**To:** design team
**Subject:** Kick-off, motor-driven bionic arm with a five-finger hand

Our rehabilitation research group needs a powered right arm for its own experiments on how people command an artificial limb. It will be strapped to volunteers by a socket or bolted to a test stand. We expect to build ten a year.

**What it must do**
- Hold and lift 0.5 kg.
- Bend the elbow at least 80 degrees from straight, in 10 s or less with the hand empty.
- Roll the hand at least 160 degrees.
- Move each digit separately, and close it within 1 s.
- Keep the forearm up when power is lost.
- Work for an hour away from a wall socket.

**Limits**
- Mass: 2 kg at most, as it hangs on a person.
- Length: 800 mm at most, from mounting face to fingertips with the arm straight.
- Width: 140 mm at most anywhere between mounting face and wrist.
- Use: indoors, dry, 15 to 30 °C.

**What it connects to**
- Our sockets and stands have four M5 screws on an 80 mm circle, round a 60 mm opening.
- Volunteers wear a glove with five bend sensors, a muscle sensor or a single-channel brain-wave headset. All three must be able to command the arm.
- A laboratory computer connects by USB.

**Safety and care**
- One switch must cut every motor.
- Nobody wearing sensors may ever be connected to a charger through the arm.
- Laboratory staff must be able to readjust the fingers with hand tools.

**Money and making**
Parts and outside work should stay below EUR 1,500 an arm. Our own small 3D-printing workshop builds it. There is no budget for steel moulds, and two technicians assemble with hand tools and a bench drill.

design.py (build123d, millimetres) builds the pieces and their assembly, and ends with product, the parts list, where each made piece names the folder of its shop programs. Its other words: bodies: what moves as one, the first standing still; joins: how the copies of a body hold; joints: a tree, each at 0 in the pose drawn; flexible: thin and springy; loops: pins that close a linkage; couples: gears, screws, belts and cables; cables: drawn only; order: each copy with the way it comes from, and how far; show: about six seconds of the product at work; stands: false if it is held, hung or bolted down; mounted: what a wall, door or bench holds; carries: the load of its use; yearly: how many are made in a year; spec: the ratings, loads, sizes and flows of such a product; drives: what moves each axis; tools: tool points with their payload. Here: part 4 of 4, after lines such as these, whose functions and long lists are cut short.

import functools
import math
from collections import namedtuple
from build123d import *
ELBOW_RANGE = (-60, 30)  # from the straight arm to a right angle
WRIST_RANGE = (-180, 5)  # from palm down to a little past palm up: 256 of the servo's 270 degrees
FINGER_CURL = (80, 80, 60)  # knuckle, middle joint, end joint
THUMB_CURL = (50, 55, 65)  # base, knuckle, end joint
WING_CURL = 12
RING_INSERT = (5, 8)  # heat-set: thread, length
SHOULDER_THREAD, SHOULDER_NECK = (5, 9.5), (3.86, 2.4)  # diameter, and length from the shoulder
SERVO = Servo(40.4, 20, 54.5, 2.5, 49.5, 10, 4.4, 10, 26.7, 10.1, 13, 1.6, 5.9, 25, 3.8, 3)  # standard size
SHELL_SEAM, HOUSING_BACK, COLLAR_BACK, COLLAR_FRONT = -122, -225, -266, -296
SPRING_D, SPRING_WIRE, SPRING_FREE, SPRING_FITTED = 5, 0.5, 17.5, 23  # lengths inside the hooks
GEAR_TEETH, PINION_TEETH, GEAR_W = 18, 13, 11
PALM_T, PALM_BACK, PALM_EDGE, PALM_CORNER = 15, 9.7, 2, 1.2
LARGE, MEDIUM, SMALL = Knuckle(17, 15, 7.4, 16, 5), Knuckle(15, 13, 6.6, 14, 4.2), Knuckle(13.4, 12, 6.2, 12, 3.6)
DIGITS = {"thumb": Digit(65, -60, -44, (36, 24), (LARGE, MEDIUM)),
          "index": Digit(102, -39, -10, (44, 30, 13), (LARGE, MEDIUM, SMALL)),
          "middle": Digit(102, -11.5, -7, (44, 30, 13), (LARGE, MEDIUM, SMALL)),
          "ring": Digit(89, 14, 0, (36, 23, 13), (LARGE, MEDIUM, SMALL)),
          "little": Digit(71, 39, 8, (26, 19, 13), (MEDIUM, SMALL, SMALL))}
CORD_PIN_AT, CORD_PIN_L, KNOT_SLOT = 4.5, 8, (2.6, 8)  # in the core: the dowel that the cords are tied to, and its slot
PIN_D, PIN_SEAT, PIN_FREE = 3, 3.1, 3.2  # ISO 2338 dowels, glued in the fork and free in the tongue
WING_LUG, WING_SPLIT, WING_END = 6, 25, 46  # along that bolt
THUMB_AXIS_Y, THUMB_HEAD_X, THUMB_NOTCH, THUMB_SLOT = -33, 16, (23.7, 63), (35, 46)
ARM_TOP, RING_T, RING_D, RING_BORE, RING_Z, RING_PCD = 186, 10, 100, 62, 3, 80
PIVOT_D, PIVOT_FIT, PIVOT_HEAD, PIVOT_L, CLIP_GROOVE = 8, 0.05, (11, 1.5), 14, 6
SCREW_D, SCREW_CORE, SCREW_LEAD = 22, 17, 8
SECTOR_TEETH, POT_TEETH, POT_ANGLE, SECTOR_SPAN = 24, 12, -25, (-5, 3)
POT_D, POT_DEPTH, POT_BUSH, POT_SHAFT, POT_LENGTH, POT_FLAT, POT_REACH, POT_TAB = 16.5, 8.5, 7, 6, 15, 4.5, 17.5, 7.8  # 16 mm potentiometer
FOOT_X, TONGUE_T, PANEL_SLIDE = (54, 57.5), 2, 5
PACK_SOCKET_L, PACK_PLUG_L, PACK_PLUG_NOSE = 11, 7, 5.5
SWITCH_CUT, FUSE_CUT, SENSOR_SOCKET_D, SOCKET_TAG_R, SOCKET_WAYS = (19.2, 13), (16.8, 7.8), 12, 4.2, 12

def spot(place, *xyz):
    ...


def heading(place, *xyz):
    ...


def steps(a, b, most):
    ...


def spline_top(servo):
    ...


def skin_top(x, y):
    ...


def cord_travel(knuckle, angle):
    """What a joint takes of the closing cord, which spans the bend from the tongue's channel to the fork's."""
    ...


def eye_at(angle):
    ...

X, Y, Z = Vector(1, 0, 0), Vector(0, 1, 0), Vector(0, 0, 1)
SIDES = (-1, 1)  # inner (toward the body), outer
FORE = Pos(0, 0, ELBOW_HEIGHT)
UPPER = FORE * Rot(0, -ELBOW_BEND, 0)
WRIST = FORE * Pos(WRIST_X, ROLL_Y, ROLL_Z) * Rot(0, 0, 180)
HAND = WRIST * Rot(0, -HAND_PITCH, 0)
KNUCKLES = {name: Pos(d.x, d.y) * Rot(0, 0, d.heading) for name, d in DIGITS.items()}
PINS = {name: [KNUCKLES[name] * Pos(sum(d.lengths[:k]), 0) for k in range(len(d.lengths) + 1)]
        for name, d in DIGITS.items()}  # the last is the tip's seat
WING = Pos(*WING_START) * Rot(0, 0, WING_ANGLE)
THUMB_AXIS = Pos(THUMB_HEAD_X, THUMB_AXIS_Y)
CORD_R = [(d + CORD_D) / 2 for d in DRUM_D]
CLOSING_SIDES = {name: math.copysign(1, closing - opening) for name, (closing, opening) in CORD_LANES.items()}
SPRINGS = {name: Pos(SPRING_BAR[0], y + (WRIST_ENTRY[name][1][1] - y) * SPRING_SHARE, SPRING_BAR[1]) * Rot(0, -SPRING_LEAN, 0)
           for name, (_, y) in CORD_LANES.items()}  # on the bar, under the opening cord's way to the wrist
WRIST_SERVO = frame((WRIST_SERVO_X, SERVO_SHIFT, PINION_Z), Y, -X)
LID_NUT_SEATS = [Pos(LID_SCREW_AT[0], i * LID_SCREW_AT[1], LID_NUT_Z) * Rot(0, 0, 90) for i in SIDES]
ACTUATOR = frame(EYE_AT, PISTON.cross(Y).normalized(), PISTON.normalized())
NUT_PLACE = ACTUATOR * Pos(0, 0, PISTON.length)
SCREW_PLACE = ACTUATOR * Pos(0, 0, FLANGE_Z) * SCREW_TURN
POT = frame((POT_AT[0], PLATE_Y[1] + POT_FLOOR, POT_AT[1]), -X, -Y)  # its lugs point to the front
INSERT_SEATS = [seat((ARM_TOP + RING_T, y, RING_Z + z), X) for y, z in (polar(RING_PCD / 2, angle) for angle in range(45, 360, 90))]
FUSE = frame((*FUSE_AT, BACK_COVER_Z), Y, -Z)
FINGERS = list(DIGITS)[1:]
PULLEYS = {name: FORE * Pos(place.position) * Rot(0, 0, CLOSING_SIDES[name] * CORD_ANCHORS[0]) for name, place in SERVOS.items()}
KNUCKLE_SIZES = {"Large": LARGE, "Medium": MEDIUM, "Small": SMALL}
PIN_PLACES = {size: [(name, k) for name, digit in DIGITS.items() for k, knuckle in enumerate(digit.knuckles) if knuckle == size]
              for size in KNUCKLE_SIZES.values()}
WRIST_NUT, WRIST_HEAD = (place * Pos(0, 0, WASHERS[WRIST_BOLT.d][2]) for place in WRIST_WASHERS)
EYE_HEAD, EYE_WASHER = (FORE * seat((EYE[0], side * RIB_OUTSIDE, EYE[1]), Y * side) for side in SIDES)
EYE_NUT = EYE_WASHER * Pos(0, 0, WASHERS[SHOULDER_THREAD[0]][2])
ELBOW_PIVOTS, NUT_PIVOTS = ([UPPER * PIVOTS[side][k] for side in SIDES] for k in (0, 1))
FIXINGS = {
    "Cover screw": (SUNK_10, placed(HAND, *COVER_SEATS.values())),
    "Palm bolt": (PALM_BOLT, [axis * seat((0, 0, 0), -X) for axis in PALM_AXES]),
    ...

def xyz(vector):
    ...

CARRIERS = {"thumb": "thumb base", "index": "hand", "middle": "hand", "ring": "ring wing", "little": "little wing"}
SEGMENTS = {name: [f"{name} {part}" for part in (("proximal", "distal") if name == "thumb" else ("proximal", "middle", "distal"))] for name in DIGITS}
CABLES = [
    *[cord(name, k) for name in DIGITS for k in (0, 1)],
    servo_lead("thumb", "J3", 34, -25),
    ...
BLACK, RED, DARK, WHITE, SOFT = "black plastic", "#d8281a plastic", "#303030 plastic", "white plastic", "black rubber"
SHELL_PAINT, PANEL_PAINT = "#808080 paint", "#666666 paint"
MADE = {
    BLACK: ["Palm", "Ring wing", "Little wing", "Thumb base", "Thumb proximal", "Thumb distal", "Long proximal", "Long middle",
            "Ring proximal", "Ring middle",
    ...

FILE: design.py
# Sintered: the smooth shells, small pieces with pegs and thin flanges, and the holder, whose eye grips a pressed bush.
# PETG bears the heat of servos and converter; the rest is PLA
MATERIALS = {**dict.fromkeys([*MADE[SHELL_PAINT], *MADE[PANEL_PAINT], "Pulley", "Opening drum", "Wrist pinion", "Elbow screw", "Tensioner plate",
                              "Servo holder"], "PA12"),
             **dict.fromkeys(["Servo bed", "Rear guide", "Front guide", "End cap", "Bearing cap", "Outer reinforcer"], "PETG"),
             **dict.fromkeys(MADE[SOFT], "silicone")}
# Servos as they are sold: N m and amperes at stall, and seconds for 60 degrees, at so many volts; torque, current and speed go with the supply
Motor = namedtuple("Motor", "name torque amps seconds volts")
FINGER_MOTOR = Motor("hobby servo standard 60 g, digital, 270 deg, 2 N m", 2, 2.6, 0.16, 6.8)
WRIST_MOTOR = Motor("hobby servo standard 55 g, metal gears, 270 deg, 1 N m", 1, 2, 0.17, 6)
ELBOW_MOTOR = Motor("hobby servo standard 65 g, digital, turns on and on, 3.2 N m", 3.2, 4, 0.13, 7.4)
SERVO_VOLTS = 6
POT_NAME = "rotary potentiometer 16 mm, 10k linear, D shaft 15, M7"
CORD_EFFICIENCY, GEAR_EFFICIENCY, SCREW_EFFICIENCY = 0.6, 0.85, 0.3
PAYLOAD = 0.5  # kg
EYES = [eye_at(angle) for angle in steps(*ELBOW_RANGE, 5)]
ELBOW_LEVERS = [(eye - FORE.position).cross((NUT_PLACE.position - eye).normalized()).length for eye in EYES]  # shortest at full bend
ELBOW_RATIOS, WRIST_RATIO = [2 * math.pi * lever / SCREW_LEAD for lever in ELBOW_LEVERS], GEAR_TEETH / PINION_TEETH
CURLS = {name: THUMB_CURL if name == "thumb" else FINGER_CURL for name in DIGITS}
CORD_HINGES = {name: [LARGE] * (name == "thumb") + list(digit.knuckles) for name, digit in DIGITS.items()}
# Full curl takes 16 to 21 mm of cord, or 197 of the servo's 270 degrees at most: 7 mm are left for the cord's creep
CORD_TRAVELS = {name: sum(map(cord_travel, CORD_HINGES[name], curl)) + cord_travel(LARGE, WING_CURL) * CARRIERS[name].endswith("wing")
                for name, curl in CURLS.items()}
PULLEY_RATIOS = {name: math.degrees(CORD_TRAVELS[name] / CORD_R[0]) / curl[0] for name, curl in CURLS.items()}
# Each joint gets the cord's pull on its own lever, which is shortest in the straight finger. At the servos' steady torque the cord pulls 59 N,
# and the thumb presses with 3.7 N against the fingers: the silicone tips hold 5.9 N by friction
CORD_GAINS = {name: hinges[0].lever / CORD_R[0] for name, hinges in CORD_HINGES.items()}
DIGIT_COPIES = {"thumb": ["Thumb proximal-1", "Thumb distal-1"], "index": ["Long proximal-1", "Long middle-1", "Finger distal-1"],
                "middle": ["Long proximal-2", "Long middle-2", "Finger distal-2"],
                "ring": ["Ring proximal-1", "Ring middle-1", "Finger distal-3"],
                "little": ["Little proximal-1", "Little middle-1", "Finger distal-4"]}
TIP_COPIES = {"thumb": "Thumb tip-1", **{name: f"Finger tip-{k + 1}" for k, name in enumerate(FINGERS)}}
COVER_COPIES = dict(zip(FINGERS, ["Long finger cover-1", "Long finger cover-2", "Ring finger cover-1", "Little finger cover-1"]))
PIN_COPIES = {at: f"{word} pin-{k + 1}" for word, size in KNUCKLE_SIZES.items() for k, at in enumerate(PIN_PLACES[size])}
LID_NUTS, RING_INSERTS, CORD_SPRINGS = ([f"{name}-{k + 1}" for k in range(len(places))]
                                        for name, places in (("Lid nut", LID_NUT_SEATS), ("Insert", INSERT_SEATS), ("Cord spring", SPRINGS)))
ELBOW_RINGS, WRIST_RINGS = ([f"Bearing inner ring-{n}", f"Bearing outer ring-{n}"] for n in (1, 2))
NUMBER = {name: k + 1 for k, name in enumerate(DIGITS)}
PULLEY_STACK = ("Horn", "Pulley", "Cord sleeve", "Opening drum")
HUB_CONNECTORS = ["Screw terminal-1", "Signal plug-1", "Probe plug-1", *[f"Servo plug-{k + 1}" for k in range(6)]]
CONTROL_PARTS = ["Screw terminal-2", "Screw terminal-3", "Signal plug-2", "Servo plug-7", "Potentiometer plug-1", "Sensor plug-1", "Processor module-1"]


def one(*names):
    return [f"{name}-1" for name in names]


def every(*names):
    return [f"{name}-{k + 1}" for name in names for k in range(len(FIXINGS[name][1]))]


def screw_name(screw):
    return f"{screw.kind} {'M' * screw.kind.startswith('ISO')}{screw.d}x{screw.length}"


def unit(name, material, finish, grams, *threads):
    return {"bought": name, "material": material, "finish": finish, "grams": grams, **({"threads": list(threads)} if threads else {})}


def thread(male, d, pitch, z0, z1, x=0, y=0):
    return {"male": male, "d": d, "pitch": pitch, "from": xyz((x, y, z0)), "to": xyz((x, y, z1))}


def hinge(name, parent, body, place, axis, span=None):
    return {"name": name, "type": "hinge", "on": parent, "moves": body, "at": xyz(place.position), "axis": xyz(heading(place, *axis)),
            **({"range": list(span)} if span else {})}


def stall_ohms(*motors):
    return round(1 / sum(motor.amps / motor.volts for motor in motors), 3)


def drive(joint, case, output, motor, gain, ratio):
    """The least stall torque and speed over the range. A hobby servo bears a third of its stall torque in steady use."""
    share = SERVO_VOLTS / motor.volts
    torque, speed = motor.torque * share * gain, 60 / motor.seconds * share / ratio
    return {"joint": joint, "by": [case, output], "rated": round(torque / 3, 2), "peak": round(torque, 2), "speed": round(speed)}


def digit_bodies(name):
    bodies = {body: [copy] for body, copy in zip(SEGMENTS[name], DIGIT_COPIES[name])}
    for k in range(len(bodies)):
        bodies[SEGMENTS[name][max(k - 1, 0)]].append(PIN_COPIES[name, k])
    n = NUMBER[name]
    bodies[SEGMENTS[name][-1]] += [TIP_COPIES[name], f"Cord pin-{n}"]
    bodies[SEGMENTS[name][0]] += [COVER_COPIES[name]] if name in COVER_COPIES else []
    return {**bodies, f"{name} pulley": [f"{piece}-{n}" for piece in ("Servo output", *PULLEY_STACK, "Horn screw")]}


def digit_chain(name):
    """A digit's hinges with their travel, from the driven one outward."""
    return list(zip([name, f"{name} second joint", f"{name} end joint"], CURLS[name]))


def digit_joints(name):
    chain, parents = digit_chain(name)[-len(SEGMENTS[name]):], [CARRIERS[name], *SEGMENTS[name]]
    return [*[hinge(joint, parent, body, HAND * pin, -Y, (0, curl))
              for (joint, curl), parent, body, pin in zip(chain, parents, SEGMENTS[name], PINS[name])],
            hinge(f"{name} servo", "forearm", f"{name} pulley", PULLEYS[name], -Z * CLOSING_SIDES[name])]


def digit_couples(name):
    (driven, full), *rest = digit_chain(name)
    rest += [(CARRIERS[name], WING_CURL)] * CARRIERS[name].endswith("wing")
    return [{"follows": f"{name} servo", "drive": driven, "ratio": round(PULLEY_RATIOS[name], 3), "cable": True},
            *[{"follows": joint, "drive": driven, "ratio": curl / full, "cable": True} for joint, curl in rest]]


def put(copies, place=None, way=None, travel=40):
    step = {"put": [copies] if isinstance(copies, str) else copies}
    return {**step, "from": xyz(heading(place, *way)), "travel": travel} if way is not None else step


def screwed(name, first=1, last=None):
    """Screws of one kind go in together where they point the same way."""
    screw, places = FIXINGS[name]
    ways = {}
    for k, place in list(enumerate(places))[first - 1:last]:
        ways.setdefault(tuple(xyz(heading(place, *Z))), []).append(f"{name}-{k + 1}")
    return [{"put": copies, "from": list(way), "travel": screw.length + 2} for way, copies in ways.items()]


def tied(*numbers):
    return {"put": [f"Cable tie-{n}" for n in numbers], "in_place": "tied"}


def group(name, first, *steps):
    return {"group": name, "steps": [put(first), *steps]}


def digit_steps(name, side):
    """The digit is pinned together aside; its knuckle pin goes in from the side that is still free."""
    place, copies = HAND * KNUCKLES[name], DIGIT_COPIES[name]
    steps = [step for k in range(1, len(copies)) for step in (put(copies[k], place, X, 20), put(PIN_COPIES[name, k], place, Y, 18))]
    steps += [put(f"Cord pin-{NUMBER[name]}", place, Y, 12)]
    steps += [put(COVER_COPIES[name], place, -Z, 10)] if name in COVER_COPIES else []
    return [group(name, copies[0], *steps), put(f"@{name}", place, X, 20), put(PIN_COPIES[name, 0], place, Y * side, 17)]


def panel_step(copy, way):
    """A panel is laid on, and slid up until its tongue is home."""
    return {"put": [copy], "path": [xyz(heading(UPPER, -PANEL_SLIDE, 0, 0)), xyz(heading(UPPER, *way * 60))]}


HAND_STEPS = [put(["Palm nut-1", "Palm nut-2"], HAND, -Z, 15), put("Ring wing-1", HAND * WING, Y), put("Little wing-1", HAND * WING, Y),
              put("Thumb base-1", HAND, -Y), *screwed("Palm bolt"),
              *[step for name, side in (("middle", 1), ("index", -1), ("ring", 1), ("little", 1), ("thumb", -1)) for step in digit_steps(name, side)],
              *[put(copy, HAND, -Z, 15) for copy in one("Palm cover", "Ring wing cover", "Little wing cover", "Thumb cover")],
              *screwed("Cover screw")]
WRIST_STEPS = [put(one("Wrist servo", "Wrist servo output"), FORE, -X), *screwed("Wrist servo screw"), put("Horn-6", FORE, -X, 10),
               put("Wrist pinion-1", FORE, -X, 10), *screwed("Pinion screw"),
               group("collar", "Collar-1", put(WRIST_RINGS, FORE, -X, 10), put("Wrist gear-1", FORE, X), put("Wrist clevis-1", FORE, -X, 10),
                     *screwed("Clevis screw")),
               put("@collar", FORE, -X, 25), *screwed("Collar screw")]
FOREARM_STEPS = [put("Front trough-1", FORE, -X, 15), group("wrist", "Wrist housing-1", *WRIST_STEPS), put("@wrist", FORE, -X, 15),
                 group("distribution", "Distribution board-1", put(HUB_CONNECTORS, FORE, Z, 10)), put("@distribution", FORE, Z),
                 *screwed("Board screw"),
                 group("bed", "Servo bed-1", put("Temperature probe-1", FORE, -X, 25)), put("@bed", FORE, Z, 50), *screwed("Bed screw"),
                 *[put([f"Servo-{n}", f"Servo output-{n}"], FORE, Z) for n in NUMBER.values()], *screwed("Finger servo screw"),
                 put(one("Rear guide", "Front guide"), FORE, Z, 30), put("Tensioner plate-1", FORE, Z, 30), *screwed("Guide screw"),
                 {"put": CORD_SPRINGS, "in_place": "threaded"},
                 group("end cap", "End cap-1", put(LID_NUTS, FORE, -X, 10), put("Elbow link-1", FORE, X, 10), *screwed("Link screw")),
                 put("@end cap", FORE, X, 20), *screwed("Cap screw"), tied(1),
                 group("hand", "Palm-1", *HAND_STEPS), put("@hand", HAND, X, 25), put("Wrist sleeve-1", HAND, Z, 20),
                 put("Wrist washer-2", WRIST_HEAD, Z, 8), *screwed("Wrist bolt"),
                 put("Wrist washer-1", WRIST_NUT, Z, 12), put("Wrist nut-1", WRIST_NUT, Z, 8),
                 *[put([f"{piece}-{n}" for n in NUMBER.values()], FORE, Z, 20) for piece in PULLEY_STACK], *screwed("Horn screw"),
                 # The cords are looped on the sleeves, threaded out with the wrist at mid travel and tied to the dowels; the tips cover the knots
                 *[put(TIP_COPIES[name], HAND * KNUCKLES[name], X, 22) for name in DIGITS],
                 group("lid", "Rear lid-1", put("Front lid-1", FORE, -X, 10)),
                 {"put": ["@lid"], "turn": {"at": xyz(spot(FORE, HOUSING_BACK, 0, skin_top(HOUSING_BACK, 0))), "axis": [0, -1, 0], "angle": 5},
                  "path": [[6, 0, 0], [0, 0, 50]]}, *screwed("Lid screw")]
ACTUATOR_STEPS = [put("Eye bush-1", ACTUATOR, Y, 12), put(one("Elbow servo", "Elbow servo output"), ACTUATOR, Z, 55), *screwed("Elbow servo screw"),
                  put("Elbow horn-1", ACTUATOR, Z, 10), *screwed("Elbow horn screw"),
                  group("screw", "Elbow screw-1", put(ELBOW_RINGS, ACTUATOR, Z, 95), put("Circlip-1", ACTUATOR, Z, 90)), put("@screw", ACTUATOR, Z, 15),
                  put("Bearing cap-1", ACTUATOR, Z, 100), *screwed("Bearing cap screw"),
                  {**put("Elbow nut-1", ACTUATOR, Z, 65), "lead": SCREW_LEAD, "at": xyz(NUT_PLACE.position)},
                  put("Screw keeper-1", ACTUATOR, Z, 10), *screwed("Keeper screw")]
ORDER = [put("Outer side plate-1"),
         group("potentiometer", "Potentiometer holder-1", put(one("Potentiometer", "Potentiometer shaft"), UPPER, Y, 20),
               put("Potentiometer nut-1", UPPER, -Y, 15)),
         put("@potentiometer", UPPER, Y, 20), *screwed("Potentiometer screw"), put("Potentiometer gear-1", UPPER, -Y, 10),
         put(one("Front spacer", "Board tray", "Elbow brace"), UPPER, -Y, 10), *screwed("Frame screw", 6, 10),
         group("actuator", "Servo holder-1", *ACTUATOR_STEPS),
         put("@actuator", UPPER, -Y, 60), put("Pivot pin-4", UPPER, Y, 15), put("Inner side plate-1", UPPER, -Y, 10), *screwed("Frame screw", 1, 5),
         put("Pivot pin-3", UPPER, -Y, 15),
         put("Inner reinforcer-1", UPPER, -Y, 10), put("Outer reinforcer-1", UPPER, Y, 10), *screwed("Reinforcer screw"),
         group("top ring", "Top ring-1", put(RING_INSERTS, UPPER, X, 10)), put("@top ring", UPPER, X, 20), *screwed("Ring screw"),
         put(one("Battery pack", "Converter"), UPPER, Y, 10), put("Battery strap-1", UPPER, Y, 20), *screwed("Strap screw"),
         *screwed("Converter screw"),
         group("controller", "Controller board-1", put(CONTROL_PARTS, UPPER, -Z, 10)), put("@controller", UPPER, -Z),
         *screwed("Controller screw"),
         group("forearm", "Rear trough-1", *FOREARM_STEPS), put("@forearm", FORE * Rot(0, -35, 0), -X, 60), put("Pivot pin-1", UPPER, -Y, 15),
         put("Pivot pin-2", UPPER, Y, 15),
         put(["E-clip-1", "E-clip-2"], UPPER, -Z, 25), put("Eye bolt-1", EYE_HEAD, Z, 32), put("Eye washer-1", EYE_NUT, Z, 12),
         put("Eye nut-1", EYE_NUT, Z, 12), tied(2, 3),
         # Back cover and pack's socket are soldered together on the bench, with no cell near. Their leads go to converter and controller
         # with the cover held aside, and the pack is plugged in when the cover is on
         group("back cover", "Back cover-1", put(one("Switch", "Fuse holder", "Sensor socket"), UPPER, -Z, 25), put("Sensor socket nut-1", UPPER, Z, 15)),
         put("Pack socket-1", UPPER, Y, 10), put("@back cover", UPPER, -Z), *screwed("Back cover screw"),
         {"put": ["Pack plug-1"], "path": [xyz(heading(UPPER, -PACK_PLUG_NOSE - 1, 0, 0)), xyz(heading(UPPER, 0, 25, 0))]},
         panel_step("Front panel-1", Z), *[panel_step(f"{word} {name} panel-1", Y * side) for name in ("side", "rear")
                                           for word, side in zip(("Inner", "Outer"), SIDES)], *screwed("Panel screw"),
         put("Fuse-1", UPPER * FUSE, Z, 15)]
OUTPUT_THREAD = thread(False, SERVO.screw, 0.5, spline_top(SERVO), SERVO.up + SERVO.boss_h - 1.5)
GRIP = {name: CURLS[name][0] * (0.5 if name == "thumb" else 0.8) for name in DIGITS}

product = {
    "name": "Bionic arm with five-finger hand",
    "yearly": 10,
    "pieces": {
        **{name: {"folder": name.lower().replace(" ", "_"), "material": MATERIALS.get(name, "PLA"), "finish": finish}
           for finish, names in MADE.items() for name in names},
        "Controller board": {"folder": "controller_board", "material": "FR4", "finish": "green plastic"},
        "Distribution board": {"folder": "distribution_board", "material": "FR4", "finish": "green plastic"},
        "Servo": unit(FINGER_MOTOR.name, "pa6, glass-filled", BLACK, 58.8),
        "Servo output": unit(FINGER_MOTOR.name, "brass", "brass", 1.2, OUTPUT_THREAD),
        "Wrist servo": unit(WRIST_MOTOR.name, "pa6, glass-filled", BLACK, 53.8),
        "Wrist servo output": unit(WRIST_MOTOR.name, "brass", "brass", 1.2, OUTPUT_THREAD),
        "Elbow servo": unit(ELBOW_MOTOR.name, "pa6, glass-filled", BLACK, 63.8),
        "Elbow servo output": unit(ELBOW_MOTOR.name, "brass", "brass", 1.2, OUTPUT_THREAD),
        **dict.fromkeys(("Horn", "Elbow horn"),
                        unit("aluminium servo disc horn 21 mm, 25 teeth, four 3.2 mm holes", "aluminium", "black anodised aluminium", 2)),
        "Cord sleeve": unit("polished spacer sleeve 4 x 3.2 x 6", "stainless steel 304", "stainless steel", 0.2),
        "Temperature probe": unit("NTC thermistor probe 10k, in a steel sleeve 4 x 20, with lead", "stainless steel 304", "stainless steel", 1),
        "Eye bush": unit("wrapped composite bush 6 x 8 x 10", "mild steel strip with sintered bronze and PTFE lining", "tin-plated steel", 1.65),
        "Eye bolt": unit("shoulder screw 6 x 20, M5, ISO 7379, 12.9", "alloy steel 12.9", "blackened steel", 8.2,
                         thread(True, SHOULDER_THREAD[0], 0.8, -SHOULDER_NECK[1], -SHOULDER_THREAD[1])),
        "Bearing inner ring": {"bought": "BEARING 6805"},
        "Bearing outer ring": {"bought": "BEARING 6805"},
        "Circlip": {**unit("shaft circlip DIN 471 25 x 1.2, groove 23.9 x 1.3", "spring steel", "blackened steel", 1.9), "flexible": True},
        "Pivot pin": unit("grooved clevis pin 8 x 14, head 11 x 1.5, for an E-clip DIN 6799 6", "steel, zinc plated", "#d8281a paint", 6.3),
        "Wrist sleeve": unit("polished spacer sleeve 8 x 6.2 x 20", "stainless steel 304", "stainless steel", 3.2),
        "Cord spring": unit(f"extension spring {SPRING_WIRE} x {SPRING_D}, crossed hooks, free length {SPRING_FREE}, 18 coils, 0.39 N/mm, 8 N",
                            "spring steel", "zinc steel", 0.4),
        "Processor module": unit("Arduino Nano processor module with pin headers, 5 V", "FR4", "blue plastic", 7),
        "Potentiometer": unit(POT_NAME, "zinc steel", "zinc steel", 6.5, thread(True, POT_BUSH, 0.75, 1, POT_BUSH)),
        "Potentiometer shaft": unit(POT_NAME, "aluminium", "aluminium", 1.3),
        "Potentiometer nut": unit("panel nut M7 x 0.75", "nickel brass", "nickel", 0.8, thread(False, POT_BUSH, 0.75, 0, 2)),
        "Battery pack": unit("lithium-ion battery pack 2S 18650, 7.4 V 2600 mAh, 20 A, with protection board, thermistor and fused 2 A charging lead",
                             "lithium-ion cells", BLACK, 95),
        "Pack plug": unit("keyed cable plug XT30 (2+2), female, 15 A and 2 A", "pa6", BLACK, 1.5),
        "Pack socket": unit("keyed cable socket XT30 (2+2), male, 15 A and 2 A", "pa6", BLACK, 1.5),
        "Converter": unit("synchronous step-down converter module (BEC) with finned heat sink, 6 V out, 15 A, 20 A peak, 95 %, with screw terminals",
                          "FR4 and aluminium", "black anodised aluminium", 24),
        "Switch": unit("rectangular rocker switch 21 x 15, cut-out 19.2 x 13, 1-pole, 16 A at 12 V DC, solder tags", "pa6", BLACK, 4),
        "Fuse holder": unit("snap-in panel holder for a mini blade fuse, cut-out 16.8 x 7.8, 20 A, solder tags", "pa6", BLACK, 2.5),
        "Fuse": unit("mini blade fuse 7.5 A, 32 V", "pa6", "brown plastic", 0.5),
        "Sensor socket": unit("round push-pull panel socket, 12 contacts of 2 A, M12 x 1", "brass, nickel plated", "nickel", 5,
                              thread(True, SENSOR_SOCKET_D, 1, 0, -7)),
        "Sensor socket nut": unit("panel nut M12 x 1", "brass, nickel plated", "nickel", 1.4, thread(False, SENSOR_SOCKET_D, 1, 0, 2)),
        "Screw terminal": unit("screw terminal block, 2 ways, 5 mm pitch, 17.5 A", "pa6", "green plastic", 2),
        "Servo plug": unit("keyed header with plug, KK 2.54 mm, 3 ways, 4 A", "pa6", WHITE, 0.8),
        "Signal plug": unit("keyed header with plug, XH 2.5 mm, 9 ways, 3 A", "pa6", WHITE, 1.5),
        "Potentiometer plug": unit("keyed header with plug, XH 2.5 mm, 3 ways, 3 A", "pa6", WHITE, 0.6),
        "Sensor plug": unit("keyed header with plug, XH 2.5 mm, 10 ways, 3 A", "pa6", WHITE, 1.7),
        "Probe plug": unit("keyed header with plug, XH 2.5 mm, 2 ways, 3 A", "pa6", WHITE, 0.5),
        "Cable tie": {**unit("cable tie 2.5 x 100, nylon, 80 N", "pa66", BLACK, 0.3), "flexible": True},
        "Insert": {"bought": "INSERT M{}x{}".format(*RING_INSERT)},
        "Lid nut": {"bought": "ISO4032 M3"},
        **{f"{word} pin": {"bought": f"ISO2338 {PIN_D}x{size.pin}", "finish": "blackened steel"} for word, size in KNUCKLE_SIZES.items()},
        "Cord pin": {"bought": f"ISO2338 {PIN_D}x{CORD_PIN_L}"},
        "E-clip": {"bought": "DIN6799 6"},
        "Palm nut": {"bought": "ISO7040 M5"},
        "Wrist nut": {"bought": "ISO7040 M6", "finish": "zinc steel"},
        "Wrist washer": {"bought": "ISO7089 M6", "finish": "zinc steel"},
        "Eye nut": {"bought": "ISO7040 M5", "finish": "blackened steel"},
        "Eye washer": {"bought": "ISO7089 M5", "finish": "blackened steel"},
        **{name: {"bought": screw_name(screw), "finish": "zinc steel" if name in ("Wrist bolt", "Palm bolt") else "blackened steel"}
           for name, (screw, _) in FIXINGS.items()}},
    "bodies": {
        "upper arm": one("Top ring"),
        "forearm": [*one("Elbow link", "End cap", "Rear trough", "Front trough", "Rear lid", "Front lid", "Servo bed", "Rear guide", "Front guide",
                         "Tensioner plate", "Distribution board",
                         "Wrist housing", "Collar", "Wrist servo", "Temperature probe", "Eye bolt", "Eye washer", "Eye nut", "Cable tie"),
                    WRIST_RINGS[1], *LID_NUTS, *CORD_SPRINGS, *HUB_CONNECTORS, *[f"Servo-{n}" for n in NUMBER.values()],
                    *every("Collar screw", "Wrist servo screw", "Finger servo screw", "Guide screw", "Bed screw", "Board screw", "Lid screw",
                           "Cap screw", "Link screw")],
        "elbow servo": [*one("Servo holder", "Eye bush", "Elbow servo", "Bearing cap"), ELBOW_RINGS[1],
                        *every("Elbow servo screw", "Bearing cap screw")],
        "elbow screw": [*one("Elbow screw", "Elbow servo output", "Elbow horn", "Circlip", "Screw keeper"), ELBOW_RINGS[0],
                        *every("Elbow horn screw", "Keeper screw")],
        "elbow nut": one("Elbow nut"),
        "potentiometer gear": one("Potentiometer gear", "Potentiometer shaft"),
        "wrist pinion": ["Wrist pinion-1", "Wrist servo output-1", "Horn-6", "Pinion screw-1"],
        "hand": [*one("Palm", "Palm cover", "Wrist clevis", "Wrist gear", "Wrist nut", "Wrist sleeve"), "Palm nut-1", "Palm nut-2",
                 WRIST_RINGS[0], "Wrist washer-1", "Wrist washer-2", *every("Palm bolt", "Wrist bolt", "Clevis screw"), *every("Cover screw")[:3]],
        "ring wing": ["Ring wing-1", "Ring wing cover-1", "Cover screw-4"],
        "little wing": ["Little wing-1", "Little wing cover-1", "Cover screw-5"],
        "thumb base": ["Thumb base-1", "Thumb cover-1", "Cover screw-6"],
        **{body: copies for name in DIGITS for body, copies in digit_bodies(name).items()}},
    "joins": [
        *[[*one(a, b), "glue"] for a, b in (("Front trough", "Rear trough"), ("Front lid", "Rear lid"), ("Wrist housing", "Front trough"))],
        *[[TIP_COPIES[name], DIGIT_COPIES[name][-1], "snap"] for name in DIGITS],
        *[[f"Cord pin-{n}", DIGIT_COPIES[name][-1], "glue"] for name, n in NUMBER.items()],
        ["Eye bush-1", "Servo holder-1", "press"], ["Temperature probe-1", "Servo bed-1", "glue"], ["Pack socket-1", "Outer reinforcer-1", "glue"],
        *[[cover, DIGIT_COPIES[name][0], "glue"] for name, cover in COVER_COPIES.items()],
        *[[pin, DIGIT_COPIES[name][max(k - 1, 0)], "glue"] for (name, k), pin in PIN_COPIES.items()],
        # The knurled inserts are melted in with a hot iron
        *[[copy, "Top ring-1", "press"] for copy in RING_INSERTS],
        [WRIST_RINGS[1], "Collar-1", "glue"], [ELBOW_RINGS[1], "Bearing cap-1", "glue"], [ELBOW_RINGS[0], "Elbow screw-1", "glue"],
        *[[copy, "Tensioner plate-1", "linked"] for copy in CORD_SPRINGS],
        ["Potentiometer gear-1", "Potentiometer shaft-1", "glue"], ["Switch-1", "Back cover-1", "snap"], ["Fuse holder-1", "Back cover-1", "snap"],
        # Fuse and plug are pushed into spring contacts, and pull out by hand
        ["Fuse-1", "Fuse holder-1", "press"], ["Pack plug-1", "Pack socket-1", "press"],
        *[[f"Cable tie-{k + 1}", copy, "tie"] for k, copy in enumerate(one("Rear trough", "Inner side plate", "Outer side plate"))],
        *[[copy, "Distribution board-1", "solder"] for copy in HUB_CONNECTORS],
        *[[copy, "Controller board-1", "solder"] for copy in CONTROL_PARTS]],
    # The forearm's servos turn 270 degrees at most; their hinges have no range of their own, and only follow wrist and digits
    "joints": [
        hinge("elbow", "upper arm", "forearm", FORE, Y, ELBOW_RANGE),
        hinge("elbow servo swing", "forearm", "elbow servo", ACTUATOR, Y),
        hinge("elbow screw", "elbow servo", "elbow screw", SCREW_PLACE, Z),
        {**hinge("elbow nut", "elbow screw", "elbow nut", NUT_PLACE, Z), "type": "screw", "pitch": SCREW_LEAD},
        hinge("potentiometer", "upper arm", "potentiometer gear", UPPER * POT, -Z),
        hinge("wrist", "forearm", "hand", WRIST, X, WRIST_RANGE),
        hinge("wrist servo", "forearm", "wrist pinion", FORE * WRIST_SERVO, Z),
        hinge("thumb", "hand", "thumb base", HAND * THUMB_AXIS * Pos(sum(THUMB_NOTCH) / 2 - THUMB_HEAD_X, 0), -X, (0, THUMB_CURL[0])),
        hinge("ring wing", "hand", "ring wing", HAND * WING * Pos((WING_SPLIT + WING_END) / 2, 0), X, (0, WING_CURL)),
        hinge("little wing", "hand", "little wing", HAND * WING * Pos((WING_LUG + WING_SPLIT) / 2, 0), X, (0, WING_CURL)),
        *[joint for name in DIGITS for joint in digit_joints(name)]],
    "loops": [{"between": ["elbow nut", "upper arm"], "at": xyz(spot(place, 0, 0, -PIVOT_L / 2)), "axis": xyz(Y)} for place in NUT_PIVOTS],
    "couples": [
        {"follows": "potentiometer", "drive": "elbow", "ratio": -SECTOR_TEETH / POT_TEETH, "between": ["Potentiometer gear-1", "Elbow link-1"]},
        {"follows": "wrist servo", "drive": "wrist", "ratio": -WRIST_RATIO, "between": ["Wrist pinion-1", "Wrist gear-1"]},
        # A cord sets only the sum of a digit's angles, and the segments settle round what they grip; here they keep fixed ratios
        *[couple for name in DIGITS for couple in digit_couples(name)]],
    "drives": [
        # The controller stops the elbow servo by the potentiometer at the joint, or when its current rises; the screw locks itself
        drive("elbow", *one("Elbow servo", "Elbow servo output"), ELBOW_MOTOR, min(ELBOW_RATIOS) * SCREW_EFFICIENCY, max(ELBOW_RATIOS)),
        drive("wrist", *one("Wrist servo", "Wrist servo output"), WRIST_MOTOR, WRIST_RATIO * GEAR_EFFICIENCY, WRIST_RATIO),
        *[drive(name, f"Servo-{n}", f"Servo output-{n}", FINGER_MOTOR, CORD_GAINS[name] * CORD_EFFICIENCY, PULLEY_RATIOS[name])
          for name, n in NUMBER.items()]],
    "tools": [{"on": "Palm-1", "at": xyz(spot(HAND, 70, -10, PALM_T / 2)), "payload_kg": PAYLOAD}],
    # Rail 1, 7.4 V, 7.5 A: battery pack -> keyed plug -> 7.5 A fuse -> switch, which cuts all drives -> converter, on 1 mm2 wire.
    #   At its 15 A the converter draws 12.8 A, which opens that fuse. The pack is charged through its own fused lead, the plug's two small contacts
    #   and two of the sensor socket: charger and worn sensors can't be plugged in together.
    # Rail 2, 6 V, 15 A and 20 A peak: converter -> controller J1 -> load switch Q1 -> J4 and J2; from J2 a 1 mm2 pair crosses the elbow to J1 of
    #   the distribution board. Each servo is fed through its own shunt and fast fuse: 3 A in the forearm, 3.5 A for the elbow, on plugs of 4 A.
    #   A digit squeezes with 0.75 A for 2 s at most, and is then backed off to 0.25 A, as the friction of its gears and cord keeps the grip:
    #   a held grip leaves 7.5 W in the forearm. The wrist is backed off at 0.7 A. The elbow lifts its load with 0.9 A at full bend, and is
    #   stopped at 2 A. So the rail carries 6.5 A at most, and 16.7 A for the moment in which all servos start.
    #   Q1 is open until the processor runs. It opens again if a current doesn't fall when told to, or if the probe on the thumb's servo reads 60 C.
    # Rail 3, 5 V, 0.15 A: diode, buffer and regulator on the controller, ahead of Q1 -> processor module, and the worn sensors through J6, a ribbon
    #   and the socket. The diode keeps USB power from the servos.
    # Elbow servo, 3.2 A at stall, driver built in: controller J4. Elbow potentiometer: controller J5; an open lead reads 0 V and stops the elbow.
    # Thumb, middle, little, index, wrist and ring servo, 2.3 A at stall (wrist 2 A), drivers and potentiometers built in: distribution board J3 to J8.
    # Temperature probe: distribution board J9.
    # Six pulse signals, the I2C pair of the monitors and a ground run from controller J3 to distribution board J2 in one nine-core cable.
    "cables": CABLES,
    "order": ORDER,
    "show": [{"move": {"elbow": -15, "wrist": -175}, "seconds": 1.4},
             {"move": GRIP, "seconds": 0.7},
             {"move": {"elbow": 25, "wrist": -90}, "seconds": 3.6},
             {"move": {"wrist": 0}, "seconds": 0.5},
             {"move": dict.fromkeys(DIGITS, 0), "seconds": 0.7}],
    "carries": [{"on": ["Palm-1"], "newtons": round(PAYLOAD * 9.81)}],
    "stands": False,
    "mounted": ["Top ring-1"],
    "spec": {"grams": 1700, "volts": 7.4, "mates": [["Top ring-1", f"PCD {RING_PCD}"]]}}
